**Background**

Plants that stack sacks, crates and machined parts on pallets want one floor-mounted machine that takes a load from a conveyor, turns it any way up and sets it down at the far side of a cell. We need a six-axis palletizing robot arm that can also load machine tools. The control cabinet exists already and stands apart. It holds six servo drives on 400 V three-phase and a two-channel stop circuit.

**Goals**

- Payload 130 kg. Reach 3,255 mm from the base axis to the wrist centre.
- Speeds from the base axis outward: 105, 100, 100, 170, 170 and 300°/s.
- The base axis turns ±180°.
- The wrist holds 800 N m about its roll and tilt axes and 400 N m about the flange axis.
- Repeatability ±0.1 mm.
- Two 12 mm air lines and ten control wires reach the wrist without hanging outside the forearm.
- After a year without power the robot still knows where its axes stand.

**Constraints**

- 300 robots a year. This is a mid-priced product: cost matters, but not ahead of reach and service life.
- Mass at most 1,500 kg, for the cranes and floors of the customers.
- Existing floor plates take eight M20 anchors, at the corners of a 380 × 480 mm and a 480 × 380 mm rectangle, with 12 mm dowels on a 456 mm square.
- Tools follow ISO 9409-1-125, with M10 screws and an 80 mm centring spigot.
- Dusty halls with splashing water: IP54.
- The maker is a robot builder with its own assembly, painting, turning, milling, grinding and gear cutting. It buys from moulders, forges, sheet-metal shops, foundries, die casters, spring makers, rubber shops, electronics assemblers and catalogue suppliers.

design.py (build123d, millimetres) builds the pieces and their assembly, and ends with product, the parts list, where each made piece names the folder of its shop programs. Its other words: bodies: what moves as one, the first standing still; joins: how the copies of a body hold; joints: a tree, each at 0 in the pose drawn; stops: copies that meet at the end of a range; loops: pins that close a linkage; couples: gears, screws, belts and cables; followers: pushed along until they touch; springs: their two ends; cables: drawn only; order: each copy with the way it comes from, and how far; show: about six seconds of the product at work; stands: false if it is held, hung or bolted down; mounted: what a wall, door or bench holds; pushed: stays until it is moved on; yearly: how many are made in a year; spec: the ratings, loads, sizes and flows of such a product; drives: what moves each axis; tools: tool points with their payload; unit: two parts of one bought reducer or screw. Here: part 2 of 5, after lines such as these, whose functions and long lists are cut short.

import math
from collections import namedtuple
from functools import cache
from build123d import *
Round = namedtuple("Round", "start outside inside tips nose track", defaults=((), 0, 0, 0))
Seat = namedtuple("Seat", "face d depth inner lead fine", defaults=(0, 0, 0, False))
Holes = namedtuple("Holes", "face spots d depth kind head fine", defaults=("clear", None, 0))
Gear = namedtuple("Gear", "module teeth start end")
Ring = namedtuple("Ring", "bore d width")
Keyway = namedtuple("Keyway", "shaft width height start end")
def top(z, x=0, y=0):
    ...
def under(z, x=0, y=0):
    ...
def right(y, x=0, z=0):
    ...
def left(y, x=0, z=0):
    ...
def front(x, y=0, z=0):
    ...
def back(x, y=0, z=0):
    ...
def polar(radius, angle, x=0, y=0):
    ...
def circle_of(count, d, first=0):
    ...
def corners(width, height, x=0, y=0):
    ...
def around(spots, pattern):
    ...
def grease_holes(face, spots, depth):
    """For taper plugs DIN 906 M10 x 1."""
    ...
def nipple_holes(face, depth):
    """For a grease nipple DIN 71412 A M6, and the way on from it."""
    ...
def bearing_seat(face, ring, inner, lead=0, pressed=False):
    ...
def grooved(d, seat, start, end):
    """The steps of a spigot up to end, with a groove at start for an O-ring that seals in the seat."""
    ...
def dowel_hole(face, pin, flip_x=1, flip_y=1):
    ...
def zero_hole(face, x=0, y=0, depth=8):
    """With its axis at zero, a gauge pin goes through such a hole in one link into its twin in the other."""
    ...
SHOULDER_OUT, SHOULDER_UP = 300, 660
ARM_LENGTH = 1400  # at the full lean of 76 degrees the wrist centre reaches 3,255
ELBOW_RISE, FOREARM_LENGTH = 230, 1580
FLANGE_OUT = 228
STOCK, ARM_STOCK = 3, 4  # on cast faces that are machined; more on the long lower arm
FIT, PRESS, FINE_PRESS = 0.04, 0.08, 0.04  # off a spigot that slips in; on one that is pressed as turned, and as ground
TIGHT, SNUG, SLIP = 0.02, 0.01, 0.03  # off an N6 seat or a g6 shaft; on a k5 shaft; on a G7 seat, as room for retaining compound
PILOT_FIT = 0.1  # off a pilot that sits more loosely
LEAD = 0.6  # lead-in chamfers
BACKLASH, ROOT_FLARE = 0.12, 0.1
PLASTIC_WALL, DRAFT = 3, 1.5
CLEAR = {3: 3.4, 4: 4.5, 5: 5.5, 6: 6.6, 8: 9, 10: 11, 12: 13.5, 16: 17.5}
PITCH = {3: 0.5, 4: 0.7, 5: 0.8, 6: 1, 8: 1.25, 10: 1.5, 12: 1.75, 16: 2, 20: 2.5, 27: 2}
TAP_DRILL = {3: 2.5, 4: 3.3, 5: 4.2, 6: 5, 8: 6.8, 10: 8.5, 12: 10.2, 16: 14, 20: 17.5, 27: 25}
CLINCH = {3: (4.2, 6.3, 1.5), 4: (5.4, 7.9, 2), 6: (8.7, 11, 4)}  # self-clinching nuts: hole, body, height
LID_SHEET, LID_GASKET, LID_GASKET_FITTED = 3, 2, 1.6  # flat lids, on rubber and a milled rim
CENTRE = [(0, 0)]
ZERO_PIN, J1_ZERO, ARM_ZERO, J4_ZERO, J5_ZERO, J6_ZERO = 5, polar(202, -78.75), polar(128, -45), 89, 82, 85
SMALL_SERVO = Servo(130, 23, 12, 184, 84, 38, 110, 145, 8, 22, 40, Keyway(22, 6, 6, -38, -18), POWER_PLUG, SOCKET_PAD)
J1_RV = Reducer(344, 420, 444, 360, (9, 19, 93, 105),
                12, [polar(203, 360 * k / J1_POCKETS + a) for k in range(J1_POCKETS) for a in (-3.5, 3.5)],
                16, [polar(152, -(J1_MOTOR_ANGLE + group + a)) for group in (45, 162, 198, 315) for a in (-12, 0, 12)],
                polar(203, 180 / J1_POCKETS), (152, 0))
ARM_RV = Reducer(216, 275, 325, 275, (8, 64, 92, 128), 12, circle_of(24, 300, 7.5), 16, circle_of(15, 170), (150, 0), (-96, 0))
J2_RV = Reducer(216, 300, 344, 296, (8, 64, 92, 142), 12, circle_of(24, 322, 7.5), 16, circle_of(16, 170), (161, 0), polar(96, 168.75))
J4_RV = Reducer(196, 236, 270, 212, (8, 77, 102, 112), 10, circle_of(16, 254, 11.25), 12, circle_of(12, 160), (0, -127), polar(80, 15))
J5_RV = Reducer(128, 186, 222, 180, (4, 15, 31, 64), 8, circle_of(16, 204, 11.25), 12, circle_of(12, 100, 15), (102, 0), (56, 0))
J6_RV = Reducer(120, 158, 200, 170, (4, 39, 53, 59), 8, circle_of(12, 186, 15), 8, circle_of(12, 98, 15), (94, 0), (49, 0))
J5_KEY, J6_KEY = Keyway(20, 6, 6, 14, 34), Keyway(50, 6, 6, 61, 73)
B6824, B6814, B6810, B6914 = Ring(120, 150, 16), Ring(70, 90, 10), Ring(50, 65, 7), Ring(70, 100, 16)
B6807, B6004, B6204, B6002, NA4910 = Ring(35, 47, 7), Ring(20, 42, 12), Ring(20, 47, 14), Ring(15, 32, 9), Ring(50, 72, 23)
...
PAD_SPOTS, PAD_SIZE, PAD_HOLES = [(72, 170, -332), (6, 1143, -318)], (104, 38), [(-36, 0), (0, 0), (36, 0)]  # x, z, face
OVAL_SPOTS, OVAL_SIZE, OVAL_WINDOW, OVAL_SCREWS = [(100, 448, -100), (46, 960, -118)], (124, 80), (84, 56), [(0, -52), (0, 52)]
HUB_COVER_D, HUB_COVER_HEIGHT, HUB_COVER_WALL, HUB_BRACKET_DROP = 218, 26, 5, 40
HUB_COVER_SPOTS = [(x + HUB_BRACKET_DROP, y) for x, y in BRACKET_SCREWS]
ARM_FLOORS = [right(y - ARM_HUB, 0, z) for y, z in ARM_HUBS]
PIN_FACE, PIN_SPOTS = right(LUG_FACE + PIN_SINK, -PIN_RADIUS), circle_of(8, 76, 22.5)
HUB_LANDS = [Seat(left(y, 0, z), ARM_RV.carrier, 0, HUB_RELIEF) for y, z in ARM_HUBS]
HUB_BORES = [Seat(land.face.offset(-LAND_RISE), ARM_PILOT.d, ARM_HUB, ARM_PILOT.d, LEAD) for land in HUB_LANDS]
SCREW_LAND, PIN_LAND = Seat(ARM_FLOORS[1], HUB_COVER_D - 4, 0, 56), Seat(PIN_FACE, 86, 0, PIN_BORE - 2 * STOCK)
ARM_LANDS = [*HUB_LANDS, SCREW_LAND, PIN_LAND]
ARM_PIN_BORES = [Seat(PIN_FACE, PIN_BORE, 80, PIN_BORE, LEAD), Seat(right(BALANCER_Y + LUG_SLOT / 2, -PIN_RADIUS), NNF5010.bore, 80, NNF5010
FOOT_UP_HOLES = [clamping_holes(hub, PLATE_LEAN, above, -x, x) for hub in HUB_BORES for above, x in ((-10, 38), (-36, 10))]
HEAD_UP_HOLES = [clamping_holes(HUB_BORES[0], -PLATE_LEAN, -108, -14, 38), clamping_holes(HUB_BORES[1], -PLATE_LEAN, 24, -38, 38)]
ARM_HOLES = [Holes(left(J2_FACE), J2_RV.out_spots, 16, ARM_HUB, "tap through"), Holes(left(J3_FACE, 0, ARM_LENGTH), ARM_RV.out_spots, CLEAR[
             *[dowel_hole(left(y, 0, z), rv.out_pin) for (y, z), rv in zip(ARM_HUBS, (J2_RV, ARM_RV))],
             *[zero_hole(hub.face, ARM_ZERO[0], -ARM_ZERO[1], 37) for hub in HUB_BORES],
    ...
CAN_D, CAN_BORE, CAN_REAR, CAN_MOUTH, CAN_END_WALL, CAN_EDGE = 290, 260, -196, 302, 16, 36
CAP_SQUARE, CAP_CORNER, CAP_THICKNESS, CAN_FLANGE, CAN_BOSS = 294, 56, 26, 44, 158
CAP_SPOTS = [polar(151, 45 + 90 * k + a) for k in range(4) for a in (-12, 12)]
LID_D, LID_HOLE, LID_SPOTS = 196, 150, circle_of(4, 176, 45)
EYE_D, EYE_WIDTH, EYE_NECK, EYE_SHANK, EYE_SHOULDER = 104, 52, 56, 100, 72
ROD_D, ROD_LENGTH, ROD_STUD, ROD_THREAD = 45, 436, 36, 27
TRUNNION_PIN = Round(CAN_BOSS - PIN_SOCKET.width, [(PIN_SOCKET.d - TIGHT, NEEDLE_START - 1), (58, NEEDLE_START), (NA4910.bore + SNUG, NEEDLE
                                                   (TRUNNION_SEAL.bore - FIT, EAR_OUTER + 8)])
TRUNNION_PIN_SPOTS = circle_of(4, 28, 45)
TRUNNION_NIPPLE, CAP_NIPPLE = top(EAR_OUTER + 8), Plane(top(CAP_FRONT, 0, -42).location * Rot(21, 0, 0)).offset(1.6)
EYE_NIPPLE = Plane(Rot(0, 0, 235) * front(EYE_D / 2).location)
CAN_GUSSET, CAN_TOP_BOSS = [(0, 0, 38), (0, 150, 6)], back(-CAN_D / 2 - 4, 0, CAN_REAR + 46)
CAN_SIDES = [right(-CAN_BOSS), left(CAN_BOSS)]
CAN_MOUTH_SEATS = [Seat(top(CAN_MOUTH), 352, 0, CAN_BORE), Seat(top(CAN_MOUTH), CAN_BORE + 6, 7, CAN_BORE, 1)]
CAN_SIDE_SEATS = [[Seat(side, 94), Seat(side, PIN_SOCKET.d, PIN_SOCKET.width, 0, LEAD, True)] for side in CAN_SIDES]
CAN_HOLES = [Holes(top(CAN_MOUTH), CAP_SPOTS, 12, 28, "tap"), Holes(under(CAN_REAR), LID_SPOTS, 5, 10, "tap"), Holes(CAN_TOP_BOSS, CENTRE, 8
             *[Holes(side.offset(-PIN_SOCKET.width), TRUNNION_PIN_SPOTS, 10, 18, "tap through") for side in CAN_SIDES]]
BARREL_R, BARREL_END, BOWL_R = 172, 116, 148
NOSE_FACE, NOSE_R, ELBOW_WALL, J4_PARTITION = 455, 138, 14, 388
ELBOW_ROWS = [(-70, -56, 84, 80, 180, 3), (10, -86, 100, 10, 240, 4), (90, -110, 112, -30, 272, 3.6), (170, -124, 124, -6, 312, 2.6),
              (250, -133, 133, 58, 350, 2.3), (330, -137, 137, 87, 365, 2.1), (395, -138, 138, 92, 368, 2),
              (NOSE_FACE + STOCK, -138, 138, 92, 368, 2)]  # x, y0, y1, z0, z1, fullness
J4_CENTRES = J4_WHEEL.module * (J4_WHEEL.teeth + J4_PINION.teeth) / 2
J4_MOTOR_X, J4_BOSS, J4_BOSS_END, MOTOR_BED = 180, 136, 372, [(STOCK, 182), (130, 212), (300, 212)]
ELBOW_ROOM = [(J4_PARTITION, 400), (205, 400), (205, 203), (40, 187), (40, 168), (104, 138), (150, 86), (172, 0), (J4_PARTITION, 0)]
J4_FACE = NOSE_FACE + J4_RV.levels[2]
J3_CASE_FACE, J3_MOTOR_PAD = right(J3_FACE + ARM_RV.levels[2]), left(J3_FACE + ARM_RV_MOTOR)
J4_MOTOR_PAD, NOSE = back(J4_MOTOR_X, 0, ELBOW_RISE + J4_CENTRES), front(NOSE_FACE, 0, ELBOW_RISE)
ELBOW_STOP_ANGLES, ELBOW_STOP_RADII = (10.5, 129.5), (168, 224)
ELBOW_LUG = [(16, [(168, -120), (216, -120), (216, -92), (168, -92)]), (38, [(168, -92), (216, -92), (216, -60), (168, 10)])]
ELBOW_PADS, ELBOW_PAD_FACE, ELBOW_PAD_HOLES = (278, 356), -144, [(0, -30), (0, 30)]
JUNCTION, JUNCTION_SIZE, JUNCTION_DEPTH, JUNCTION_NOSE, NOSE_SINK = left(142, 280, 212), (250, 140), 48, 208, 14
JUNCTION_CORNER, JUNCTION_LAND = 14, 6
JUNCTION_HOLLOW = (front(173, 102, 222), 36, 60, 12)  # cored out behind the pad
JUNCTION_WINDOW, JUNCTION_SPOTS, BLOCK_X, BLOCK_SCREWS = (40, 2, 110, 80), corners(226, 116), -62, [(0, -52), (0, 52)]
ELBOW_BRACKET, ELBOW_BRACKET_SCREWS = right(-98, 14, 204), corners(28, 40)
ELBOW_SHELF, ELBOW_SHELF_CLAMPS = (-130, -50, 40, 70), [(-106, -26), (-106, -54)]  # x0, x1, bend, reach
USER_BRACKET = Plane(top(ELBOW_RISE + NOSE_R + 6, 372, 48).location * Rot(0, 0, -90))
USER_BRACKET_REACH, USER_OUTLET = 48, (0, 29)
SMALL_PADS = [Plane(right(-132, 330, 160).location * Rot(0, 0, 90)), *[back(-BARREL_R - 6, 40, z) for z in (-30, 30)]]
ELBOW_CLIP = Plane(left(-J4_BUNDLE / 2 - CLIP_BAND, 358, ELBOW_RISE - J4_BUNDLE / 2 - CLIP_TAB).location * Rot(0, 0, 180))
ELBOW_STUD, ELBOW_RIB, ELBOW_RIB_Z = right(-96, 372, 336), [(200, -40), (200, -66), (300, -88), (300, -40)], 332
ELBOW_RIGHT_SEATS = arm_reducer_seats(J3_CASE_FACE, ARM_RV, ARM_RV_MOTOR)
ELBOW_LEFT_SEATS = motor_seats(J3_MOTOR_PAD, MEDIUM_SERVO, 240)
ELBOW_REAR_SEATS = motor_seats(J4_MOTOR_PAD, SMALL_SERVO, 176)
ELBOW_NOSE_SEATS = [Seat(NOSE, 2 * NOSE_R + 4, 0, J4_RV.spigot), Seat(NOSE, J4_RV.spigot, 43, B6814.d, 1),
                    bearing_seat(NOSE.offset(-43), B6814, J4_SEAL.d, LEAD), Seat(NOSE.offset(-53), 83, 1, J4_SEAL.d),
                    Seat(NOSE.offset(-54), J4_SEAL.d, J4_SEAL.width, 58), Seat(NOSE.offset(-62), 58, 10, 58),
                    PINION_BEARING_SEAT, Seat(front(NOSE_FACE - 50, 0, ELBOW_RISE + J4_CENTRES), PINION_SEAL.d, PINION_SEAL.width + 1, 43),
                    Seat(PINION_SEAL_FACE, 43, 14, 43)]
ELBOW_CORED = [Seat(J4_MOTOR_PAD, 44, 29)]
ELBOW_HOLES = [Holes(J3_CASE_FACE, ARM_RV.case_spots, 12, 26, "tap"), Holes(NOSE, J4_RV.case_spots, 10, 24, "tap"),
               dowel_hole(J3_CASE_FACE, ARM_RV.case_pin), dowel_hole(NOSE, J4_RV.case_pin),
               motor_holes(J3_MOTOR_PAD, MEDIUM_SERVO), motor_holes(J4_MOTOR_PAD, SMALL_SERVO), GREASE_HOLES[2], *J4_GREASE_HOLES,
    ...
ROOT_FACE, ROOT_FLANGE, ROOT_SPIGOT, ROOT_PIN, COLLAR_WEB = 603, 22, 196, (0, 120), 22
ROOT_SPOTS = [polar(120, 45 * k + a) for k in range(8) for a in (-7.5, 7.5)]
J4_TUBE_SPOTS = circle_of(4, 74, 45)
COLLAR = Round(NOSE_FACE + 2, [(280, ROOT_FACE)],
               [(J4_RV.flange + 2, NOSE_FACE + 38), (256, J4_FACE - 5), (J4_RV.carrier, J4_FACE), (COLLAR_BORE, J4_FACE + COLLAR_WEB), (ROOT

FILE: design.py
FOREARM_WALL, PRONG_R, PRONG_INNER, CROTCH, CROTCH_R, SCOOP_R, TILT_RANGE = 11, 115, (-128, 118), 166, 100, 117, 125
FOREARM_RIBS, FOREARM_RIB = 8, [(615, 94), (615, 136), (760, 130), (1005, 128), (1005, 94)]
RIM_FACE, DECK_FACE, DECK, RIM_WIDTH = 160, 146, 12, 17
COVER_REAR, COVER_REAR_R, COVER_HALF, COVER_NOSE_R, COVER_HEIGHT, COVER_WALL = 1002, 100, 129, 113, 34, 5
COVER_SLOPE = (COVER_HALF - COVER_NOSE_R) / (FOREARM_LENGTH - COVER_REAR - COVER_REAR_R)
COVER_SPOTS = [(x, s * z) for s in (-1, 1) for x, z in [
    polar(COVER_REAR_R - 9, 152, COVER_REAR + COVER_REAR_R, COVER_HALF - COVER_REAR_R), polar(COVER_NOSE_R - 9, 30, FOREARM_LENGTH),
    *[(x, COVER_NOSE_R - 9 + (FOREARM_LENGTH - x) * COVER_SLOPE) for x in range(COVER_REAR + 150, FOREARM_LENGTH, 128)]]]
COVER_SCREW_SEAT = 14
GASKET, GASKET_FITTED = 1, 0.8
GLUE_GAP = 1.2
HOSE_WAY, HOSE_WAY_START, HOSE_WAY_LENGTH = (96, 40), front(FOREARM_LENGTH - 238, 0, 92), 115  # its end wall is drilled for the user's own hoses
# Two air unions and a socket stand in the open between the prongs, on a plate that unscrews
OUTLET_PAD, OUTLET_WALL = front(FOREARM_LENGTH - 156, 12), 16
OUTLET_SIZE, OUTLET_WINDOW, OUTLET_RECESS, OUTLET_SPOTS = (156, 48, 10), (120, 32, 12), (162, 54, 12), corners(138, 26)
TOOL_OUTLETS = [(-44, 0), (44, 0), (0, 0)]
FOREARM_CLIP = right(J4_BUNDLE / 2 + CLIP_BAND, 1036, 56)
BELT_PITCH, BELT_WIDTH, BELT_BACK, PULLEY_START, PULLEY_WIDTH, PULLEY_FLANGE = 8, 20, 2.6, 162, 24, 1.5  # HTD 8M
SMALL_PULLEY, LARGE_PULLEY, J5_BELT_SPAN, J6_BELT_SPAN = 24, 30, 312, 464
PLATE_SIZE, PLATE_CORNER, PLATE_SPOTS, PLATE_SLIDE, MOTOR_WINDOW = (144, 196, 8), 26, corners(64, 174), 4, (138, 156)
HUB_BORE, HUB_FLANGE, HUB_GROOVE, HUB_SPOTS = 140, 184, 136, circle_of(10, 164)
HUB_PIN, HUB_PIN_SINK, HUB_PINS = Ring(0, 8, 20), 12, [polar(82, a) for a in (18, 162)]  # they carry the J5 torque
MESH_SHIM = 0.5  # picked from 0.2 to 0.8 to set the mitre gears' backlash
FOREARM_ROOT_SEATS = [Seat(back(ROOT_FACE - 5), ROOT_SPIGOT + 10, 0, 170)]
FOREARM_SIDE_SEATS = [[Seat(side(s * DECK_FACE, FOREARM_LENGTH), HUB_BORE, 34, HUB_BORE, 1, True)] for side, s in ((right, -1), (left, 1))]
FOREARM_HOLES = [Holes(back(ROOT_FACE), ROOT_SPOTS, CLEAR[10], ROOT_FLANGE), dowel_hole(back(ROOT_FACE), ROOT_PIN), Holes(FOREARM_CLIP, CENTRE, 6, 12, "tap"),
                 Holes(OUTLET_PAD, OUTLET_SPOTS, 5, 10, "tap"),
                 Holes(right(-DECK_FACE, FOREARM_LENGTH), HUB_PINS, HUB_PIN.d, HUB_PIN_SINK + 1, "ream"), zero_hole(right(-DECK_FACE, FOREARM_LENGTH), 0, J5_ZERO, 19),
                 *[h for side, s, span in ((right, -1, J5_BELT_SPAN), (left, 1, J6_BELT_SPAN)) for h in (
                     Holes(side(s * RIM_FACE), COVER_SPOTS, 5, 13, "tap"),
                     Holes(side(s * DECK_FACE, FOREARM_LENGTH), HUB_SPOTS, 8, DECK_FACE - abs(PRONG_INNER[s > 0]), "tap through"),
                     Holes(side(s * DECK_FACE, FOREARM_LENGTH - span), PLATE_SPOTS, 8, 15, "tap"))]]

# ---- Wrist: origin at the wrist centre, the flange toward -z
J5_FACE, TILT_R, CHEEK_INNER, DRUM_TOP, DRUM_FACE, J6_DECK = -126, 112, -50, -114, -153, -131
J6_FACE = DRUM_FACE - J6_RV.levels[2]
J6_WHEEL, J6_PINION = Gear(1.5, 52, 61, 73), Gear(1.5, 28, -146, -133)
J6_CENTRES = J6_WHEEL.module * (J6_WHEEL.teeth + J6_PINION.teeth) / 2
MITRE_MODULE, MITRE_TEETH, MITRE_FACE, MITRE_BACK, MITRE_HUB = 2, 20, 8, 35, 30
COLUMN_R, COLUMN_BORE, SUPPORT_R, SUPPORT_SPAN = 33, 50, 62, (80, 114)
SUPPORT_DEPTH = SUPPORT_SEAL.width + B6914.width
GUARD_SPOTS, GUARD_HOSE_HOLE, GUARD_WIDTH, COLUMN_GUARD_WIDTH = corners(150, 36, 0, -10), 36, 178, 60
CHEEK_GUARD_BEND, COLUMN_GUARD_BEND = -CHEEK_INNER - 1 - 2 * SHEET, J6_CENTRES - COLUMN_R - 1 - 2 * SHEET
MITRE_KEY, CROSS_PULLEY_KEY, J5_PULLEY_KEY = Keyway(15, 5, 5, -34, -20), Keyway(22, 6, 6, -124, -104), Keyway(20, 6, 6, -58, -38)
SET_SCREW, SET_SCREW_LENGTH, MITRE_SCREW_Z = 5, 6, -27  # opposite the key of each hub that slips on
# In the reducer's frame. A bearing goes on from each end, up to the hardened collar that the seal runs on
J5_SHAFT = Round(-60, [(B6004.bore + SNUG, -23), (J5_SEAL.bore, -13), (B6004.bore + SNUG, -1), (J5_KEY.shaft - FIT, 38)], nose=-1, track=J5_SEAL.bore)
J6_WHEEL_BLANK = Round(J6_WHEEL.start, [(81, J6_WHEEL.end)], [(J6_KEY.shaft, J6_WHEEL.end)], 81)
J6_SHAFT = Round(J6_PINION.start, [(45, J6_PINION.end), (20, J6_DECK), (B6002.bore + SNUG, -17)], tips=45)
# From the mitre gears' apex. The 6204 takes 940 N from the belt, for 70,000 hours, and passes clear over the seal's hardened track
CROSS_SHAFT = Round(-126, [(CROSS_PULLEY_KEY.shaft + SNUG, -102), (26, -99), (B6204.bore + SNUG, -85), (CROSS_SEAL.bore, -MITRE_BACK - B6002.width),
                           (B6002.bore + SNUG, -17)], nose=1, track=CROSS_SEAL.bore)
TRUNNION_END = J6_CENTRES - CROSS_SHAFT.outside[1][1]
QUILL = Round(J6_DECK, [(49, J6_DECK + 3), (43, J6_DECK + 11), (44 + FINE_PRESS, -100), (43, -MITRE_BACK)],
              [(B6002.d + SLIP, J6_DECK + B6002.width), (27, -MITRE_BACK - B6002.width), (B6002.d + SLIP, -MITRE_BACK)])  # pressed clear of its bearings
J5_BEARINGS = (127, 149)  # where the input shaft's two begin, with its seal between them
J5_HUB_END = J5_BEARINGS[1] + B6004.width
J5_HUB = Round(123, [*grooved(HUB_BORE - PILOT_FIT, HUB_BORE, HUB_GROOVE, DECK_FACE), (HUB_FLANGE, 154), (56, J5_HUB_END)],
               [(J5_RV.carrier, -J5_FACE), (B6004.d + SLIP, J5_BEARINGS[0] + B6004.width), (J5_SEAL.d, 147), (32, J5_BEARINGS[1]), (B6004.d + SLIP, J5_HUB_END)])
# The J5 reducer locates the tilt body, and the trunnion floats in the support bearing
WRIST_TRUNNION = Round(90, [(B6914.bore - TIGHT, 118), *grooved(HUB_BORE - PILOT_FIT, HUB_BORE, HUB_GROOVE, DECK_FACE + MESH_SHIM), (HUB_FLANGE, 154), (60, TRUNNION_END)],
                       [(B6002.d + SLIP, 104), (26, 108), (CROSS_SEAL.d, 108 + CROSS_SEAL.width), (40, TRUNNION_END - B6204.width), (B6204.d + SLIP, TRUNNION_END)])
OUTPUT_HOUSING = Round(-214, [(210, DRUM_FACE - 0.5)], [(FLANGE_SEAL.d, DRUM_FACE - 14), (J6_RV.flange, DRUM_FACE - 0.5)])
# Holes of ISO 9409-1-125-6-M10, with five more threads: pin hole 10 H7, pilot 80 H7. Tools centre in the pilot, as the rim is 180
TOOL_FLANGE = Round(-FLANGE_OUT, [(180, -216), (FLANGE_SEAL.bore, J6_FACE + 3)], [(80, -220), (J6_SEAL.bore, J6_FACE), (J6_RV.carrier, J6_FACE + 3)])
TOOL_SPOTS = circle_of(12, 125)
J6_TUBE = Round(-220, [(J6_SEAL.bore + PRESS, DRUM_TOP)], [(34, DRUM_TOP)], nose=1.6)
J5_CASE_FACE, SUPPORT_FACE = right(J5_FACE + J5_RV.levels[2]), left(SUPPORT_SPAN[1])
TILT_RIGHT_SEATS = [Seat(J5_CASE_FACE, 2 * TILT_R + 2, 0, J5_RV.spigot), Seat(J5_CASE_FACE, J5_RV.spigot, 36, J5_RV.spigot, 1)]
TILT_LEFT_SEATS = [Seat(SUPPORT_FACE, 2 * SUPPORT_R + 4, 0, B6914.d), bearing_seat(SUPPORT_FACE, B6914._replace(width=SUPPORT_DEPTH), 90, LEAD, pressed=True),
                   Seat(SUPPORT_FACE.offset(-SUPPORT_DEPTH), 90, 3, 44)]
TILT_UNDER_SEATS = [Seat(under(DRUM_FACE), 2 * TILT_R + 4, 0, J6_RV.spigot), Seat(under(DRUM_FACE), J6_RV.spigot, J6_DECK - DRUM_FACE, 42, 1),
                    bearing_seat(under(J6_DECK), B6810, 42, LEAD), Seat(under(J6_DECK + 7), 60, 1, 42), Seat(under(J6_DECK + 8), J6_SEAL.d, J6_SEAL.width, 42),
                    Seat(under(J6_DECK + 15), 42, 7, 42), Seat(under(J6_DECK, 0, J6_CENTRES), 49.5, 3, 44), Seat(under(J6_DECK, 0, J6_CENTRES), 44, 36, 44, fine=True)]
WRIST_GREASE_HOLES = [grease_holes(left(CHEEK_INNER), [(0, -70), (-64, 30)], 10),
                      *[grease_holes(face, CENTRE, 29) for face in (left(TILT_R + 1, 0, J6_DECK - 8), back(-TILT_R - 1, 0, J6_DECK - 8))]]
MITRE_GREASE_HOLES = [grease_holes(face, CENTRE, 10) for face in (top(COLUMN_R + 3, 0, J6_CENTRES), back(-COLUMN_R, J6_CENTRES, -88))]  # fill and drain
TILT_HOLES = [Holes(J5_CASE_FACE, J5_RV.case_spots, 8, 17, "tap"), Holes(under(DRUM_FACE), J6_RV.case_spots, 8, 20, "tap"),
              dowel_hole(J5_CASE_FACE, J5_RV.case_pin), dowel_hole(under(DRUM_FACE), J6_RV.case_pin), Holes(top(DRUM_TOP), GUARD_SPOTS, 4, 9, "tap"),
              *WRIST_GREASE_HOLES, *MITRE_GREASE_HOLES]

# ---- Holes of the turned, milled and sheet pieces
J1_TUBE_HOLES = [Holes(top(111), J1_TUBE_SPOTS, CLEAR[6], 6)]
J4_TUBE_HOLES = [Holes(top(J4_FACE + COLLAR_WEB + 5), J4_TUBE_SPOTS, CLEAR[5], 5)]
TRUNNION_PIN_HOLES = [Holes(top(EAR_OUTER + 8), TRUNNION_PIN_SPOTS, CLEAR[10], EAR_OUTER + 8 - TRUNNION_PIN.start, head=(17, 11))]
TRUNNION_GREASE_WAY = [*nipple_holes(TRUNNION_NIPPLE, 29), Holes(front(NA4910.bore / 2 + 0.2, 0, NEEDLE_START + NA4910.width / 2), CENTRE, 3, 24)]
CAP_GREASE_WAY = nipple_holes(CAP_NIPPLE, 49)
TRUNNION_CAP_HOLES = [Holes(top(8), TRUNNION_CAP_SPOTS, CLEAR[6], 8, head=(11, 4))]
HUB_COVER_HOLES = [Holes(top(HUB_COVER_HEIGHT), HUB_COVER_SPOTS, CLEAR[6], HUB_COVER_HEIGHT)]
ARM_PIN_HOLES = [Holes(top(8), PIN_SPOTS, CLEAR[6], 8), Holes(top(8), CENTRE, 12, 20, "tap")]  # the thread is for a puller
CAP_HOLES = [Holes(top(CAN_MOUTH + CAP_THICKNESS), CAP_SPOTS, CLEAR[12], CAP_THICKNESS, head=(20, 10))]
EYE_SEATS = [Seat(top(EYE_WIDTH / 2), NNF5010.d - TIGHT, (EYE_WIDTH + NNF5010.width) / 2, EYE_SHOULDER, LEAD, True),
             Seat(top(EYE_WIDTH / 2), EYE_SHOULDER, EYE_WIDTH + 1, EYE_SHOULDER)]
PLATE_SEATS = [Seat(top(PLATE_SIZE[2]), SMALL_SERVO.pilot, PLATE_SIZE[2] + 0.5, SMALL_SERVO.pilot, LEAD)]
EYE_HOLES = [Holes(back(-EYE_SHANK), CENTRE, ROD_THREAD, ROD_STUD + 5, "tap", fine=PITCH[ROD_THREAD]), Holes(EYE_NIPPLE, CENTRE, 6, 13, "tap through")]
ROD_HOLES = [Holes(under(0), CENTRE, 20, 42, "tap")]
COLLAR_HOLES = [Holes(top(ROOT_FACE), ROOT_SPOTS, 10, 22, "tap"), Holes(top(J4_FACE + COLLAR_WEB), J4_RV.out_spots, CLEAR[12], COLLAR_WEB),
                Holes(top(J4_FACE + COLLAR_WEB), J4_TUBE_SPOTS, 5, 10, "tap"),
                dowel_hole(top(ROOT_FACE), ROOT_PIN), dowel_hole(under(J4_FACE), J4_RV.out_pin, -1, -1),
                zero_hole(left(COLLAR.outside[0][0] / 2, 0, J4_FACE - J4_ZERO), depth=13)]
PLATE_HOLES = [Holes(top(PLATE_SIZE[2]), circle_of(4, SMALL_SERVO.circle, 45), 8, PLATE_SIZE[2], "tap through")]
WRIST_TRUNNION_HOLES = [Holes(top(154), HUB_SPOTS, CLEAR[8], 154 - DECK_FACE)]
J5_HUB_HOLES = WRIST_TRUNNION_HOLES + [Holes(top(154), J5_RV.out_spots, CLEAR[J5_RV.out_bolt], 154 + J5_FACE, head=(20, 13))]
SIDE_COVER_HOLES = [Holes(top(COVER_HEIGHT), COVER_SPOTS, CLEAR[5], COVER_HEIGHT, head=(10, COVER_HEIGHT - COVER_SCREW_SEAT))]
OUTPUT_HOUSING_HOLES = [Holes(under(OUTPUT_HOUSING.start), J6_RV.case_spots, CLEAR[8], 47, head=(14, 8)), zero_hole(under(OUTPUT_HOUSING.start), J6_ZERO)]
TOOL_FLANGE_HOLES = [Holes(under(-FLANGE_OUT), J6_RV.out_spots, CLEAR[8], FLANGE_OUT + J6_FACE, head=(14, 9)),
                     Holes(under(-FLANGE_OUT), TOOL_SPOTS[1:], 10, 14, "tap"),
                     Holes(under(-FLANGE_OUT), TOOL_SPOTS[:1], 10, 12, "ream"), zero_hole(under(-FLANGE_OUT), J6_ZERO, depth=13)]
J5_HUB_DOWELS = [dowel_hole(under(-J5_FACE), J5_RV.out_pin), Holes(top(154), HUB_PINS, HUB_PIN.d, 9, "ream"), Holes(top(154), [(0, J5_ZERO)], CLEAR[ZERO_PIN], 8)]
TOOL_FLANGE_DOWELS = [dowel_hole(top(J6_FACE), J6_RV.out_pin)]
LEVER_HOLES = [Holes(top(LEVER_THICKNESS), CENTRE, LEVER_PIVOT, LEVER_THICKNESS, "ream")]
PANEL_HOLES = [Holes(top(0), around(INLET_SPOTS, INLET_SCREWS), CLINCH[4][0], LID_SHEET),
               Holes(top(0), around([USER_SPOT], USER_SCREWS), CLINCH[3][0], LID_SHEET)]
BRACKET_LEG = Plane((0, 0, 0), (-1, 0, 0), (0, 1, 0))  # the outer face of an angle bracket's upright leg
BRACKET_HOLES = [Holes(BRACKET_LEG, BRACKET_CLAMPS, CLINCH[6][0], BRACKET_SHEET)]
HEAD_BRACKET_HOLES = [BRACKET_HOLES[0]._replace(spots=around([(-HEAD_CLAMP_DROP, 0)], BRACKET_CLAMPS))]
USER_BRACKET_HOLES = [Holes(BRACKET_LEG, around([USER_OUTLET], USER_SCREWS), 3, BRACKET_SHEET, "tap through")]
SHELF = Plane((0, ELBOW_SHELF[2] + 2 * BRACKET_SHEET, 0), (1, 0, 0), (0, 1, 0))
SHELF_HOLES = [Holes(SHELF, [(x, -z) for x, z in ELBOW_SHELF_CLAMPS], CLINCH[6][0], BRACKET_SHEET)]


# ======== Sketches and features that several pieces use


def flank(start, steps, side, tips=0, nose=0, track=0):
    """The (radius, z) corners of a Round's outside (side 1) or inside (side -1), with a lead-in on each edge."""
    points, z = [], start
    for k, (d, end) in enumerate(steps):
        leads = []
        for other in (k - 1, k + 1):
            drop = side * (d - steps[other][0]) / 2 if 0 <= other < len(steps) else LEAD
            beyond = 2 * other - k
            groove = 0 <= beyond < len(steps) and side * (steps[beyond][0] - d) >= 0
            leads.append(min(LEAD, drop) if d != tips and (side > 0 or d >= 20) and (0 < drop <= LEAD or drop >= 1) and not groove else 0)
        points += [(d / 2 - side * leads[0], z), (d / 2, z + leads[0]), (d / 2, end - leads[1]), (d / 2 - side * leads[1], end)]
        z = end
    if nose:
        first = 4 * ([d for d, _ in steps].index(track) if track else -(nose > 0))
        tip, foot = (first + 3, first + 2) if nose > 0 else (first, first + 1)
        r, z = points[foot][0], points[tip][1]
        points[tip], points[foot] = (r - abs(nose), z), (r, z - nose / math.tan(math.radians(SEAL_LEAD)))
    return [p for p, before in zip(points, [(-1, 0)] + points) if math.dist(p, before) > 1e-6]


def outline(points, face=Plane.XY, radius=0):
    with BuildSketch(face) as sketch:
        turning = sum(a[0] * b[1] - b[0] * a[1] for a, b in zip(points, points[1:] + points[:1]))
        Polygon(*(points if turning > 0 else points[::-1]), align=None)
        if radius:
            fillet(sketch.vertices(), radius)
    return sketch.sketch


def half_section(shape):
    """The section of a Round, to be revolved about z."""
    inside = shape.inside or [(0, shape.outside[-1][1])]
    return outline(flank(shape.start, shape.outside, 1, shape.tips, shape.nose, shape.track) + flank(shape.start, inside, -1)[::-1], Plane.XZ)


def disc(face, d, spots=CENTRE, bore=0):
    with BuildSketch(face) as sketch:
        with Locations(*spots):
            Circle(d / 2)
            if bore:
                Circle(bore / 2, mode=Mode.SUBTRACT)
    return sketch.sketch


def pad(face, width, height, radius=0, spots=CENTRE):
    """A rectangle with round corners; with a radius of half its smaller side, an oval."""
    with BuildSketch(face) as sketch:
        with Locations(*spots):
            if 2 * radius >= min(width, height):
                SlotOverall(max(width, height), min(width, height), rotation=90 * (height > width))
            elif radius:
                RectangleRounded(width, height, radius)
            else:
                Rectangle(width, height)
    return sketch.sketch


def oval(face, width, height, spots=CENTRE):
    return pad(face, width, height, min(width, height) / 2, spots)


def octagon(face, width, height, corner, radius=0):
    x, y = width / 2, height / 2
    half = [(x, corner - y), (x, y - corner), (x - corner, y), (corner - x, y)]
    return outline(half + [(-u, -v) for u, v in half], face, radius)


def sector(face, radii, angles):
    with BuildSketch(face) as sketch:
        with BuildLine():
            for r in radii:
                ThreePointArc(polar(r, angles[0]), polar(r, sum(angles) / 2), polar(r, angles[1]))
            for a in angles:
                Line(polar(radii[0], a), polar(radii[1], a))
        make_face()
    return sketch.sketch


def wrapped(face, circles):
    """The outline of a band laid round circles (x, y, radius), which are listed anticlockwise."""
    pairs = list(zip(circles, circles[1:] + circles[:1]))
    normals = [math.degrees(math.atan2(b[1] - a[1], b[0] - a[0]) - math.acos((a[2] - b[2]) / math.dist(a[:2], b[:2]))) for a, b in pairs]
    with BuildSketch(face) as sketch:
        with BuildLine():
            for k, (a, b) in enumerate(pairs):
                sweep_angle = (normals[k] - normals[k - 1]) % 360
                ThreePointArc(*[polar(a[2], normals[k - 1] + sweep_angle * t, *a[:2]) for t in (0, 0.5, 1)])
                Line(polar(a[2], normals[k], *a[:2]), polar(b[2], normals[k], *b[:2]))
        make_face()
    return sketch.sketch


def box_sections(rows, wall=0):
    """Level sections with round corners, from rows (z, x0, x1, y0, y1, corner); with a wall, those of the room inside."""
    return [pad(top(z, (x0 + x1) / 2, (y0 + y1) / 2), x1 - x0 - 2 * wall, y1 - y0 - 2 * wall, max(corner - wall, 6))
            for z, x0, x1, y0, y1, corner in rows]


def spline_chain(points, ways, step):
    """A smooth curve through points with these headings, in lengths of so many steps."""
    return [Edge.make_spline(points[k:k + step + 1], [ways[k], ways[k + step]], parameters=list(range(step + 1)), scale=False)
            for k in range(0, len(points) - 1, step)]


def full_section(x, y0, y1, z0, z1, fullness, wall=0):
    """A section across x between an ellipse (fullness 2) and nearly a rectangle (6)."""

    def at(angle):
        c, s = polar(1, angle)
        r = (abs(c) ** fullness + abs(s) ** fullness) ** (-1 / fullness)
        return Vector(x, (y0 + y1) / 2 + ((y1 - y0) / 2 - wall) * r * c, (z0 + z1) / 2 + ((z1 - z0) / 2 - wall) * r * s)

    angles = range(0, 361, 15)
    return Face(Wire(spline_chain([at(a) for a in angles], [(at(a + 1) - at(a - 1)) * 7.5 for a in angles], 3)))


def tooth_flank(module, teeth, backlash=BACKLASH):
    """(radius, half angle) of a 20 degree involute tooth, from root to tip."""
    pitch_r = module * teeth / 2
    base_r, root_r, tip_r = pitch_r * math.cos(math.radians(20)), pitch_r - 1.25 * module, pitch_r + module

    def unrolled(r):
        angle = math.acos(min(base_r / r, 1))
        return math.tan(angle) - angle

    half = (math.pi * module / 2 - backlash) / (2 * pitch_r) + unrolled(pitch_r)
    foot_r = root_r + 0.3 * module
    radii = [foot_r + (tip_r - foot_r) * k for k in (0, 0.45, 1)]
    return [(root_r, math.degrees(half - unrolled(root_r) + ROOT_FLARE * module / root_r))] + [(r, math.degrees(half - unrolled(r))) for r in radii]


def tooth_gaps(gear):
    """All that the hob takes from a blank; a tooth lies on +x."""
    points, step = tooth_flank(gear.module, gear.teeth), 360 / gear.teeth
    sides = [[polar(r, a) for r, a in points], [polar(r, step - a) for r, a in points]]
    with BuildSketch() as gap:
        with BuildLine():
            for side in sides:
                ThreePointArc(*side[1:])
            Polyline(sides[0][1], sides[0][0], sides[1][0], sides[1][1])
            Polyline(sides[0][-1], polar(points[-1][0] + 2, step / 2), sides[1][-1])
        make_face()
    with BuildSketch(top(gear.start)) as sketch:
        with PolarLocations(0, gear.teeth):
            add(gap.sketch)
    return sketch.sketch


def cut_teeth(gear):
    extrude(tooth_gaps(gear), gear.end - gear.start, dir=(0, 0, 1), mode=Mode.SUBTRACT)


def keyway_top(key):
    return key.shaft / 2 + key.height * 0.4 + 0.3


def cut_hub_keyway(key, start, end):
    extrude(pad(top(start, keyway_top(key) / 2), keyway_top(key), key.width), end - start, mode=Mode.SUBTRACT)


def run_out(blank, key):
    """The cross hole in which the cutter of a blind keyway ends."""
    radius = blank.outside[-1][0] / 2
    return Holes(front(radius, 0, key.start - 2), CENTRE, key.width + 2, radius - key.shaft / 2 + 2)


def key_outline(key, play=0):
    """A DIN 6885 A key on the +x side of its shaft, at the floor of its seat."""
    return oval(front(key.shaft / 2 - key.height * 0.6, 0, (key.start + key.end) / 2), key.width - play, key.end - key.start - play)


def ream_drill(d):
    return d - (0.2 if d <= 13 else 0.5)


def drilled_depth(holes):
    """How deep the drill's full diameter goes."""
    return holes.depth + (3 * PITCH[holes.d] if holes.kind == "tap" else 0.5 if holes.kind == "ream" else 0)


def hole_shape(holes):
    r, deep = holes.d / 2, drilled_depth(holes)
    points = [(holes.head[0] / 2, 0), (holes.head[0] / 2, -holes.head[1]), (r, -holes.head[1])] if holes.head else [(r, 0)]
    points += [(r, -holes.depth)]
    if deep > holes.depth:
        core = TAP_DRILL[holes.d] / 2 if holes.kind == "tap" else ream_drill(holes.d) / 2
        points += [(core, -holes.depth), (core, -deep)]
        deep += core / math.tan(math.radians(59))
    with BuildPart() as hole:
        revolve(outline([(0, 0)] + points + [(0, -deep)], Plane.XZ), Axis.Z)
    return hole.part


def drill(table):
    """Cuts a table of Holes into the piece that is being built."""
    shapes = [(holes, hole_shape(holes).solid()) for holes in table]
    add([shape.moved(holes.face.location * Pos(*spot)) for holes, shape in shapes for spot in holes.spots], mode=Mode.SUBTRACT)


def bore(seats, stock=STOCK):
    """Cuts Seats to size, and the stock over their mouths with them."""
    with BuildPart() as cuts:
        for seat in seats:
            r = seat.d / 2
            mouth = [(r + seat.lead, stock + 1), (r + seat.lead, 0), (r, -seat.lead)] if seat.lead else [(r, stock + 1)]
            section_plane = Plane(seat.face.origin, seat.face.x_dir, -seat.face.y_dir)
            revolve(outline([(0, stock + 1), *mouth, (r, -seat.depth), (0, -seat.depth)], section_plane), Axis(seat.face.origin, seat.face.z_dir))
    add(cuts.part, mode=Mode.SUBTRACT)


def core_out(seats, stock=STOCK):
    """Casts Seats small by their machining stock."""
    with BuildPart() as cores:
        for seat in seats:
            if seat.depth:
                extrude(disc(seat.face.offset(stock + 1), seat.d - 2 * stock), -seat.depth - 1 - stock * (seat.inner >= seat.d))
    add(cores.part, mode=Mode.SUBTRACT)


def rounded_drum(face, d, length, edge):
    """A drum that rises from a face, with its far edge rounded."""
    with BuildPart() as drum:
        extrude(disc(face, d), length)
        fillet(drum.edges().filter_by(GeomType.CIRCLE).sort_by(Axis(face.origin, face.z_dir))[-1], edge)
    return drum.part


# ======== The large castings: each as it is poured, then as it is machined


def box_lid(face, span, inset=0):
    """The outline of a cover of the cable box; inset, of the opening under it."""
    return pad(face, span[1] - span[0] - 2 * inset, PANEL_HEIGHT - 2 * inset, 12 if inset else PANEL_CORNER, [(sum(span) / 2, 0)])

@cache
def base_casting():
    with BuildPart() as foot:
        w, tip = FOOT_WIDTH / 2, FOOT_TIP / 2
        plan = [(150, -w), (FOOT_REACH - w + tip, -w), (FOOT_REACH, -tip), (FOOT_REACH, tip), (FOOT_REACH - w + tip, w), (150, w)]
        extrude(outline(plan, top(-STOCK), 14), FOOT_HEIGHT + STOCK, taper=2)
        fillet(foot.edges().group_by(Axis.Z)[-1], 4)
        for y in (-w + 6 + RIB_THICKNESS, w - 6):
            loft(box_sections([(z, 170, x, y - RIB_THICKNESS, y, 6) for z, x in ((20, RIB_REACH + 6), (RIB_HEIGHT, 210))]))
    with BuildPart() as base:
        belt, crown = BASE_HEIGHT - BASE_DECK, BASE_HEIGHT + STOCK
        revolve(outline([(0, -STOCK), (BASE_FOOT_R, -STOCK), (BASE_TOP_R - 2, belt - 6), (BASE_TOP_R + 1, belt), (BASE_TOP_R, crown), (0, crown)], Plane.XZ), Axis.Z)
        with PolarLocations(0, 4, 45):
            add(foot.part)
        # The cable box and its neck
        extrude(pad(back(-150, 0, BOX_MID), BOX_NECK, BOX_HEIGHT - 8, 18), -150 - BOX_FRONT + 20)
        with BuildPart() as box:
            extrude(pad(front(BOX_REAR, 0, BOX_MID), BOX_WIDTH, BOX_HEIGHT, 20), BOX_FRONT - BOX_REAR)
            fillet(box.edges().group_by(Axis.X)[-1], 18)
        extrude(pad(top(STOP_PAD_TOP + STOCK, STOP_PIVOT), *STOP_PAD), -34)
        extrude(pad(BOX_RIM.offset(STOCK), PANEL_WIDTH, PANEL_HEIGHT, PANEL_CORNER), BOX_RIM.origin.X - STOCK - BOX_REAR)
        for face, *size in NECK_PADS:
            extrude(pad(face, *size, 4), -16)
        extrude(disc(top(BOX_MID + PANEL_HEIGHT / 2), 12, BOX_STUDS), 4)
        extrude(disc(DRUM_BOSS, 20), -10)
        # The room inside, with a ledge for the floor cover and a deck for the reducer
        wall_r = BASE_FOOT_R - BASE_WALL
        revolve(outline([(0, -9), (187, -9), (187, 30), (wall_r - 3, 40), (wall_r - 9, belt - 22), (182, belt), (0, belt)], Plane.XZ), Axis.Z, mode=Mode.SUBTRACT)
        extrude(pad(back(-100, 0, BOX_MID - 4), BOX_NECK - 50, 108, 24), -100 - ENTRY.origin.X - ENTRY_WALL, mode=Mode.SUBTRACT)
        extrude(pad(ENTRY, *ENTRY_WINDOW, 12), -ENTRY_WALL, mode=Mode.SUBTRACT)
        extrude(pad(back(ENTRY.origin.X, 0, BOX_MID), BOX_NECK - 2 * BOX_WALL, BOX_HEIGHT - 8 - 2 * BOX_WALL, 10), 100, mode=Mode.SUBTRACT)
        partition = BATTERY_FLOOR.offset(-BATTERY_WALL)
        extrude(box_lid(partition, (BATTERY_SPAN[0], CONNECTOR_SPAN[1]), BOX_LAND), partition.origin.X - BASE_EARTH.origin.X, mode=Mode.SUBTRACT)
        for floor, span in ((partition, CONNECTOR_SPAN), (BATTERY_FLOOR, BATTERY_SPAN)):
            extrude(box_lid(floor, span, BOX_LAND), 60, mode=Mode.SUBTRACT)
        extrude(disc(BATTERY_FLOOR, BATTERY_BOSS.d, BATTERY_BOSSES), BATTERY_BOSS.width + STOCK)
        extrude(pad(top(STOP_PAD_TOP - 30, STOP_PIVOT), STOP_PAD[0] - 10, STOP_PAD[1] - 10, STOP_PAD[2]), -20)
        core_out(BASE_UNDER_SEATS + BASE_TOP_SEATS)
    return base.part


def make_base():
    with BuildPart() as base:
        add(base_casting())
        split(bisect_by=Plane.XY)
        split(bisect_by=BOX_RIM, keep=Keep.BOTTOM)
        extrude(disc(BATTERY_SEAT, BATTERY_BOSS.d + 2, BATTERY_BOSSES), STOCK + 1, mode=Mode.SUBTRACT)
        bore(BASE_UNDER_SEATS[1:] + BASE_TOP_SEATS)
        drill(BASE_HOLES)
    return base.part


def cheek_plan(z, wall=0):
    """A level section of the turret's cheek; with a wall, of the room inside it."""
    points = [Vector(p) for p in CHEEK_PLANS[z]]
    ways = [points[1] - points[0], *[(b - a) / 2 for a, b in zip(points, points[2:])], points[-1] - points[-2]]
    points = [p + Vector(-way.Y, way.X).normalized() * wall + Vector(0, 0, z) for p, way in zip(points, ways)]
    return Face(Wire([*spline_chain(points, ways, 1), Edge.make_line(points[-1], points[0])]))


@cache
def turret_casting():
    shoulder = (SHOULDER_OUT, SHOULDER_UP)
    with BuildPart() as cheek:
        loft([cheek_plan(z) for z in CHEEK_PLANS])
        loft([wrapped(right(y), [(*shoulder, r), (*CHEEK_HEEL, 10), (*CHEEK_TOE, 10)]) for y, r in CHEEK_CROWN], mode=Mode.INTERSECT)
    with BuildPart() as cheek_room:
        loft([cheek_plan(z, TURRET_WALL) for z in CHEEK_PLANS])
        extrude(outline(CHEEK_ROOM, right(8)), -300, mode=Mode.INTERSECT)
        extrude(disc(right(0, *shoulder), 2 * CHEEK_BARREL_R), -320, mode=Mode.SUBTRACT)
        extrude(pad(right(0, CHEEK_WEB_REAR + 300, 600), 600, 800), -CHEEK_FACE - TURRET_WALL - 4, mode=Mode.SUBTRACT)
    # The cradle, whose two ears carry the balancer
    with BuildPart() as cradle:
        loft(box_sections(CRADLE_ROWS))
        side_view = [(TRUNNION_X, TRUNNION_Z, EAR_R), (TRUNNION_X - EAR_R, 280, 8), (CRADLE_TOE[0], 280, 8), (*CRADLE_TOE, 8)]
        extrude(wrapped(right(100), side_view), 600, dir=(0, -1, 0), mode=Mode.INTERSECT)
        extrude(pad(front(-420, BALANCER_Y, SADDLE_Z + 150), 2 * EAR_INNER, 2 * SADDLE_R + 300, SADDLE_R - 20), 500, mode=Mode.SUBTRACT)
    with BuildPart() as cradle_room:
        loft(box_sections(CRADLE_ROWS, 2 * TURRET_WALL + 4))
        extrude(pad(top(TURRET_FLOOR + 6, CRADLE_TOE[0] - 504), 1000, 1000), 220, mode=Mode.INTERSECT)
    with BuildPart() as turret:
        dish = [(100, TURRET_UNDER + 1), (DISH_R - 14, TURRET_UNDER + 1), (DISH_R, TURRET_FLOOR + 12), (DISH_R, TURRET_DECK),
                (DISH_R - TURRET_WALL, TURRET_DECK), (DISH_R - TURRET_WALL - 6, TURRET_FLOOR + 2), (100, TURRET_FLOOR + 2)]
        revolve(outline(dish, Plane.XZ, 7), Axis.Z)
        add(cheek.part)
        add(cradle.part)
        # Lugs for the fork-lift pockets
        extrude(pad(left(FORK_LUG_ENDS[0], 0, FORK_LUG_Z), *FORK_LUG_SIZE, 5, [(-FORK_LUG_X, 0), (FORK_LUG_X, 0)]), FORK_LUG_ENDS[1] - FORK_LUG_ENDS[0])
        add(cheek_room.part, mode=Mode.SUBTRACT)
        add(cradle_room.part, mode=Mode.SUBTRACT)
        extrude(pad(top(TURRET_DECK - 10, -56), 252, 150, 30), 300, mode=Mode.SUBTRACT)
        # Hub, motor pad and bosses
        add(rounded_drum(top(TURRET_UNDER - STOCK), 2 * HUB_R, TURRET_DECK - TURRET_UNDER + 2 * STOCK, 8))
        extrude(octagon(J1_MOTOR_PAD.offset(STOCK), 172, 172, 12, 8), TURRET_FLOOR - J1_MOTOR_FACE - 8)
        extrude(disc(top(TURRET_UNDER - STOCK, STOP_PIN_X), 62), 90)
        extrude(pad(TURRET_CLIP, 20, 54, 6, [(0, 17)]), -14)
        for radii, angles in ((BROW_RADII, BROW_ANGLES), ((BROW_RADII[0], BROW_LUG_R), BROW_LUG_ANGLES)):
            extrude(sector(right(BROW_FACE, *shoulder), radii, angles), 36, dir=(0, 1, 0))
        loft(box_sections(CHEEK_RIB))
        for face in J2_BUFFERS:
            side = Plane((face.origin.X, 0, face.origin.Z), -face.z_dir, Vector(0, 1, 0).cross(face.z_dir))
            extrude(outline(J2_ABUTMENT, side, 2), ABUTMENT_WIDTH / 2, both=True)
        extrude(sector(right(CHEEK_FACE + 4, *shoulder), *J2_ABUTMENT_BACKING), 60, dir=(0, 1, 0))
        for face, spots in TURRET_PADS:
            extrude(oval(face, 24 + 2 * spots[-1][0], 24) if spots[1:] else disc(face, 24), -30)
        extrude(pad(TURRET_BRACKET, BRACKET_WIDTH + 4, 40, 6, [(0, -24)]), -64)
        extrude(disc(CLAMPING_BOSS.face.offset(STOCK), CLAMPING_BOSS.d - 12), -50)
        for ear, thrust in zip(EARS, THRUST_FACES):
            extrude(disc(ear.offset(STOCK), 2 * EAR_R - 10), -20)
            extrude(disc(thrust.face.offset(STOCK), thrust.d - 6), -12)
        extrude(disc(J2_CASE_FACE.offset(STOCK), J2_RV.flange + 5), -12)
        # The motor's bowl, the conduits' window, and the way to the hub's screws
        loft([disc(J2_MOTOR_PAD.offset(STOCK), 246), disc(J2_MOTOR_PAD.offset(200), 300)], mode=Mode.SUBTRACT)
        extrude(oval(right(-270, *CONDUIT_WINDOW[:2]), *CONDUIT_WINDOW[2:]), 130, mode=Mode.SUBTRACT)
        extrude(oval(left(150, *LEAD_WINDOW[:2]), *LEAD_WINDOW[2:]), 130, mode=Mode.SUBTRACT)
        extrude(disc(under(TURRET_DECK + STOCK), 32, J1_RV.out_spots), -70, mode=Mode.SUBTRACT)
        core_out(TURRET_UNDER_SEATS + TURRET_TOP_SEATS + TURRET_RIGHT_SEATS + TURRET_LEFT_SEATS)
        core_out(TURRET_CORED, 0)
    return turret.part


def make_turret():
    with BuildPart() as turret:
        add(turret_casting())
        bore(TURRET_UNDER_SEATS + TURRET_TOP_SEATS + TURRET_BOLT_SEATS + TURRET_RIGHT_SEATS + TURRET_LEFT_SEATS + THRUST_FACES + [CLAMPING_BOSS])
        drill(TURRET_HOLES + [TURRET_DRAINS])
    return turret.part


def j3_abutment():
    half, (ahead, astern) = ABUTMENT_WIDTH / 2, J3_BUFFERS
    outer, inner = ([ahead.from_local_coords((x, 0)), Vector(0, 0, ARM_LENGTH - J3_BUFFER_RADIUS - x - 3), astern.from_local_coords((x, 0))] for x in (half, -half))
    return outline([(p.X, p.Z) for p in outer + inner[::-1]], right(J3_BUFFER_Y + BUFFER_SIZE[1] / 2 + 1), 2)


def head_pocket(face, wall=0):
    return wrapped(face, [(0, 0, HEAD_POCKET_R + wall), (0, -2 * HEAD_POCKET_DROP, HEAD_POCKET_R - HEAD_POCKET_DROP + wall)])


@cache
def lower_arm_casting():
    with BuildSketch(right(0)) as ends:
        with BuildLine():
            ThreePointArc(*ARM_ARCH[:3])
            Line(*ARM_ARCH[2:4])
            ThreePointArc(*ARM_ARCH[3:])
            Polyline(ARM_ARCH[-1], (ARM_ARCH[-1][0], -100), (-250, -100), (-250, ARM_ARCH[0][1]), ARM_ARCH[0])
        make_face()
        with BuildLine():
            r, neck = ARM_HEAD_R, ARM_LENGTH - 260
            ThreePointArc((r, ARM_LENGTH), (0, ARM_LENGTH + r), (-r, ARM_LENGTH))
            Polyline((r, ARM_LENGTH), (r + 10, neck), (250, neck), (250, 1600), (-250, 1600), (-250, neck), (-r - 10, neck), (-r, ARM_LENGTH))
        make_face()
    with BuildPart() as room:
        loft(box_sections(ARM_ROWS, ARM_WALL))
        split(bisect_by=top(ARM_LENGTH - 90), keep=Keep.BOTTOM)
        extrude(head_pocket(right(0, 0, ARM_LENGTH), ARM_WALL - 3), 400, dir=(0, -1, 0), mode=Mode.SUBTRACT)
    with BuildPart() as arm:
        loft(box_sections(ARM_ROWS))
        extrude(ends.sketch, 400, dir=(0, -1, 0), mode=Mode.SUBTRACT)
        add(room.part, mode=Mode.SUBTRACT)
        # The foot's plate, and the lug for the balancer
        with BuildPart() as plate:
            extrude(wrapped(right(J2_FACE - LAND_RISE), [(0, 0, ARM_FOOT_R), *ARM_TOE]), ARM_HUB + 10, dir=(0, -1, 0))
            fillet(plate.edges().group_by(Axis.Y)[0], 14)
        with BuildPart() as lug:
            extrude(wrapped(right(LUG_FACE), [(-PIN_RADIUS, 0, LUG_R), (-104, 112, 14)]), J2_FACE - LUG_FACE - 6, dir=(0, 1, 0))
            fillet(lug.edges().group_by(Axis.Y)[0], 6)
        # The head's pocket with its floor, and the shroud over the J3 reducer
        floor = ARM_FLOORS[1].offset(-LAND_RISE)
        extrude(disc(floor, 2 * HEAD_POCKET_R + 10), -24)
        extrude(head_pocket(floor), 200, dir=(0, -1, 0), mode=Mode.SUBTRACT)
        extrude(pad(top(ARM_LENGTH - 210, *HEAD_PASSAGE[:2]), *HEAD_PASSAGE[2:], 24), 60, mode=Mode.SUBTRACT)
        extrude(sector(right(SHROUD_EDGE, 0, ARM_LENGTH), (SHROUD_INNER, ARM_HEAD_R), (0, 180)), 66, dir=(0, -1, 0))
        extrude(disc(ARM_FLOORS[0], 236), 70, mode=Mode.SUBTRACT)
        slot = ARM_PIN_BORES[1].face
        extrude(pad(slot, 200, 260, 20, [(-46, 20)]), LUG_SLOT, mode=Mode.SUBTRACT)
        extrude(pad(slot, 60, 2 * LUG_R, 10, [(LUG_R, 0)]), LUG_SLOT, mode=Mode.SUBTRACT)
        # The ridge whose ends meet the J2 buffers, and the abutment between the J3 buffers
        extrude(sector(right(RIDGE_FACE), RIDGE_RADII, RIDGE_ANGLES), 50, dir=(0, -1, 0))
        for start in (RIDGE_ANGLES[0], RIDGE_ANGLES[1] - RIDGE_END):
            extrude(sector(right(RIDGE_END_FACE), RIDGE_RADII, (start, start + RIDGE_END)), RIDGE_END_FACE - RIDGE_FACE, dir=(0, -1, 0))
        extrude(j3_abutment(), 69, dir=(0, -1, 0))
        # Accessory pads outside, core windows inside
        for boss in ARM_BOSSES:
            extrude(disc(boss, 22), -26)
        for x, z, y in PAD_SPOTS:
            extrude(oval(right(y, x, z), *PAD_SIZE), -34, taper=-4)
        for x, z, y in OVAL_SPOTS:
            extrude(oval(left(y, x, z), OVAL_SIZE[1] + 4, OVAL_SIZE[0] + 4), -16)
            extrude(oval(left(y, x, z), *OVAL_WINDOW[::-1]), -40, mode=Mode.SUBTRACT)
        # The lands with their stock, two of them in recesses
        for land, d in ((HUB_LANDS[1], ARM_HUB_D), (PIN_LAND, PIN_RECESS)):
            extrude(disc(land.face.offset(-LAND_RISE), d), 10, mode=Mode.SUBTRACT)
        for land in ARM_LANDS:
            extrude(disc(land.face.offset(ARM_STOCK), land.d, bore=land.inner), -2 * ARM_STOCK)
        core_out(ARM_PIN_BORES)
    return arm.part


def make_lower_arm():
    with BuildPart() as arm:
        add(lower_arm_casting())
        bore([land._replace(d=land.d + 2) for land in ARM_LANDS] + HUB_BORES + ARM_PIN_BORES, ARM_STOCK)
        drill(ARM_HOLES + FOOT_UP_HOLES + HEAD_UP_HOLES)
    return arm.part


def hub_cover_casting():
    height = HUB_COVER_HEIGHT + STOCK
    with BuildPart() as cover:
        for inset, mode in ((0, Mode.ADD), (HUB_COVER_WALL, Mode.SUBTRACT)):
            with BuildPart(mode=mode) as dome:
                extrude(disc(top(-STOCK), HUB_COVER_D - 2 * inset), height - inset, taper=2)
                fillet(dome.edges().group_by(Axis.Z)[-1], 16 - inset)
        extrude(oval(under(HUB_COVER_HEIGHT - 1, HUB_BRACKET_DROP, BRACKET_SCREWS[0][1]), 54, 22), height - 1, taper=2)
    return cover.part


def make_hub_cover():
    with BuildPart() as cover:
        add(hub_cover_casting())
        split(bisect_by=Plane.XY)
        drill(HUB_COVER_HOLES)
    return cover.part


@cache
def balancer_can_casting():
    with BuildPart() as can:
        add(rounded_drum(under(CAN_MOUTH), CAN_D, CAN_MOUTH - CAN_REAR, CAN_EDGE))
        neck = CAN_MOUTH - CAN_FLANGE
        loft([octagon(top(z), CAP_SQUARE - less, CAP_SQUARE - less, CAP_CORNER + less / 2, 16)
              for z, less in ((neck - 44, 36), (neck, 0), (CAN_MOUTH + STOCK, 0))], ruled=True)
        for side in CAN_SIDES:
            extrude(disc(side.offset(STOCK), 88), -30, taper=-5)
        extrude(wrapped(right(0), CAN_GUSSET), CAN_D / 2 + 5, both=True)
        extrude(disc(CAN_TOP_BOSS, 20), -8)
        add(rounded_drum(under(CAN_MOUTH + 10), CAN_BORE, CAN_MOUTH + 10 - CAN_REAR - CAN_END_WALL, 16), mode=Mode.SUBTRACT)
        extrude(disc(top(CAN_REAR), LID_HOLE), CAN_END_WALL, mode=Mode.SUBTRACT)
        core_out(CAN_SIDE_SEATS[0] + CAN_SIDE_SEATS[1])
    return can.part


def make_balancer_can():
    with BuildPart() as can:
        add(balancer_can_casting())
        bore(CAN_MOUTH_SEATS + CAN_SIDE_SEATS[0] + CAN_SIDE_SEATS[1])
        drill(CAN_HOLES)
    return can.part


@cache
def elbow_casting():
    case_y, motor_z = J3_CASE_FACE.origin.Y, ELBOW_RISE + J4_CENTRES
    with BuildPart() as room:
        loft([full_section(*row, ELBOW_WALL + 2) for row in ELBOW_ROWS])
        extrude(outline(ELBOW_ROOM, right(200)), 400, mode=Mode.INTERSECT)
        extrude(sector(right(-44), (100, ELBOW_STOP_RADII[1] + 20), (-40, ELBOW_STOP_ANGLES[0] + 14)), 100, dir=(0, -1, 0), mode=Mode.SUBTRACT)
        extrude(disc(right(-22), 2 * BARREL_R + 24), 100, mode=Mode.SUBTRACT)
    with BuildPart() as elbow:
        loft([full_section(*row) for row in ELBOW_ROWS])
        # The J4 motor's boss and bed, and the pads
        extrude(pad(J4_MOTOR_PAD.offset(STOCK), J4_BOSS, J4_BOSS, 12), -40)
        extrude(pad(J4_MOTOR_PAD.offset(-20), J4_BOSS - 20, J4_BOSS - 24, 16), J4_MOTOR_X + 20 - J4_BOSS_END)
        extrude(outline(ELBOW_RIB, top(ELBOW_RIB_Z), 4), 10)
        extrude(disc(ELBOW_STUD, 24), -44)
        extrude(pad(ELBOW_BRACKET, 56, 66, 8), -70)
        extrude(pad(JUNCTION.offset(STOCK), *JUNCTION_SIZE, JUNCTION_CORNER), -72)
        extrude(pad(USER_BRACKET, 140, 38, 10, [(40, -19)]), -40)
        for face in SMALL_PADS:
            extrude(oval(face, 46, 20), -24)
        for x in ELBOW_PADS:
            extrude(oval(right(ELBOW_PAD_FACE, x, ELBOW_RISE), 24, 84), -22, taper=-5)
        loft([disc(J4_MOTOR_PAD.offset(behind), d) for behind, d in MOTOR_BED], ruled=True, mode=Mode.SUBTRACT)
        # Room for the arm's head and its buffers, between two stop lugs
        extrude(disc(right(case_y + 2), 2 * ELBOW_STOP_RADII[0] + 2), 150, mode=Mode.SUBTRACT)
        low, high = ELBOW_STOP_ANGLES
        extrude(sector(right(-62), (100, ELBOW_STOP_RADII[1] + 4), (high - 362, low + 2)), 100, dir=(0, -1, 0), mode=Mode.SUBTRACT)
        for width, profile in ELBOW_LUG:
            for start in (low, high - width):
                revolve(outline(profile, Plane(Rot(0, -start, 0))), Axis((0, 0, 0), (0, -1, 0)), width)
        # The J3 barrel, with the motor's bowl
        add(rounded_drum(left(case_y + 1), 2 * BARREL_R, BARREL_END - case_y - 1, 14))
        extrude(disc(J3_CASE_FACE.offset(STOCK), ARM_RV.flange + 5), -12)
        loft([disc(J3_MOTOR_PAD.offset(STOCK), 2 * BOWL_R - 10), disc(J3_MOTOR_PAD.offset(120), 2 * BOWL_R + 16)], mode=Mode.SUBTRACT)
        add(room.part, mode=Mode.SUBTRACT)
        extrude(disc(front(J4_MOTOR_X + 24, 0, motor_z), 56), J4_PARTITION - J4_MOTOR_X - 25, mode=Mode.SUBTRACT)
        extrude(pad(JUNCTION.offset(STOCK), *JUNCTION_WINDOW[2:], 16, [JUNCTION_WINDOW[:2]]), -82, mode=Mode.SUBTRACT)
        extrude(pad(*JUNCTION_HOLLOW), 110, mode=Mode.SUBTRACT)
        extrude(pad(ELBOW_CLIP, 44, 18, 4, [(-12, -1)]), -20)
        core_out(ELBOW_RIGHT_SEATS + ELBOW_LEFT_SEATS + ELBOW_REAR_SEATS + ELBOW_NOSE_SEATS)
        core_out(ELBOW_CORED, 0)
    return elbow.part


def make_elbow_housing():
    with BuildPart() as elbow:
        add(elbow_casting())
        extrude(pad(JUNCTION, *[size + 2 for size in JUNCTION_SIZE]), STOCK + 1, mode=Mode.SUBTRACT)
        bore(ELBOW_RIGHT_SEATS + ELBOW_LEFT_SEATS + ELBOW_REAR_SEATS + ELBOW_NOSE_SEATS)
        drill(ELBOW_HOLES)
    return elbow.part


def cover_outline(face, inset=0):
    x, z = COVER_REAR + COVER_REAR_R, COVER_HALF - COVER_REAR_R
    return wrapped(face, [(FOREARM_LENGTH, 0, COVER_NOSE_R - inset), (x, z, COVER_REAR_R - inset), (x, -z, COVER_REAR_R - inset)])


@cache
def fork_gap(wall=0):
    """The room that the tilt body sweeps between the prongs."""
    with BuildPart() as gap:
        width = PRONG_INNER[1] - PRONG_INNER[0] + 2 * wall
        extrude(pad(top(-200, FOREARM_LENGTH - CROTCH - wall + 250, sum(PRONG_INNER) / 2), 500, width, CROTCH_R + wall), 400)
        extrude(disc(left(J5_FACE + 2 - wall, FOREARM_LENGTH), 2 * (TILT_R + 1 + wall)), 36)  # for the J5 case's screw heads
        for angle in (TILT_RANGE, -TILT_RANGE):
            x, z = polar(1, angle)
            extrude(disc(Plane((FOREARM_LENGTH, 0, 0), (abs(z), 0, -x * z / abs(z)), (x, 0, z)).offset(60), 2 * (SCOOP_R + wall)), 260)
    return gap.part


def hose_way(inset=0):
    """The way out for tool hoses, which widens toward the wrist."""
    with BuildPart() as way:
        extrude(oval(HOSE_WAY_START.offset(HOSE_WAY_LENGTH), *[size + 4 - 2 * inset for size in HOSE_WAY]), -HOSE_WAY_LENGTH, taper=DRAFT / 2)
    return way.part
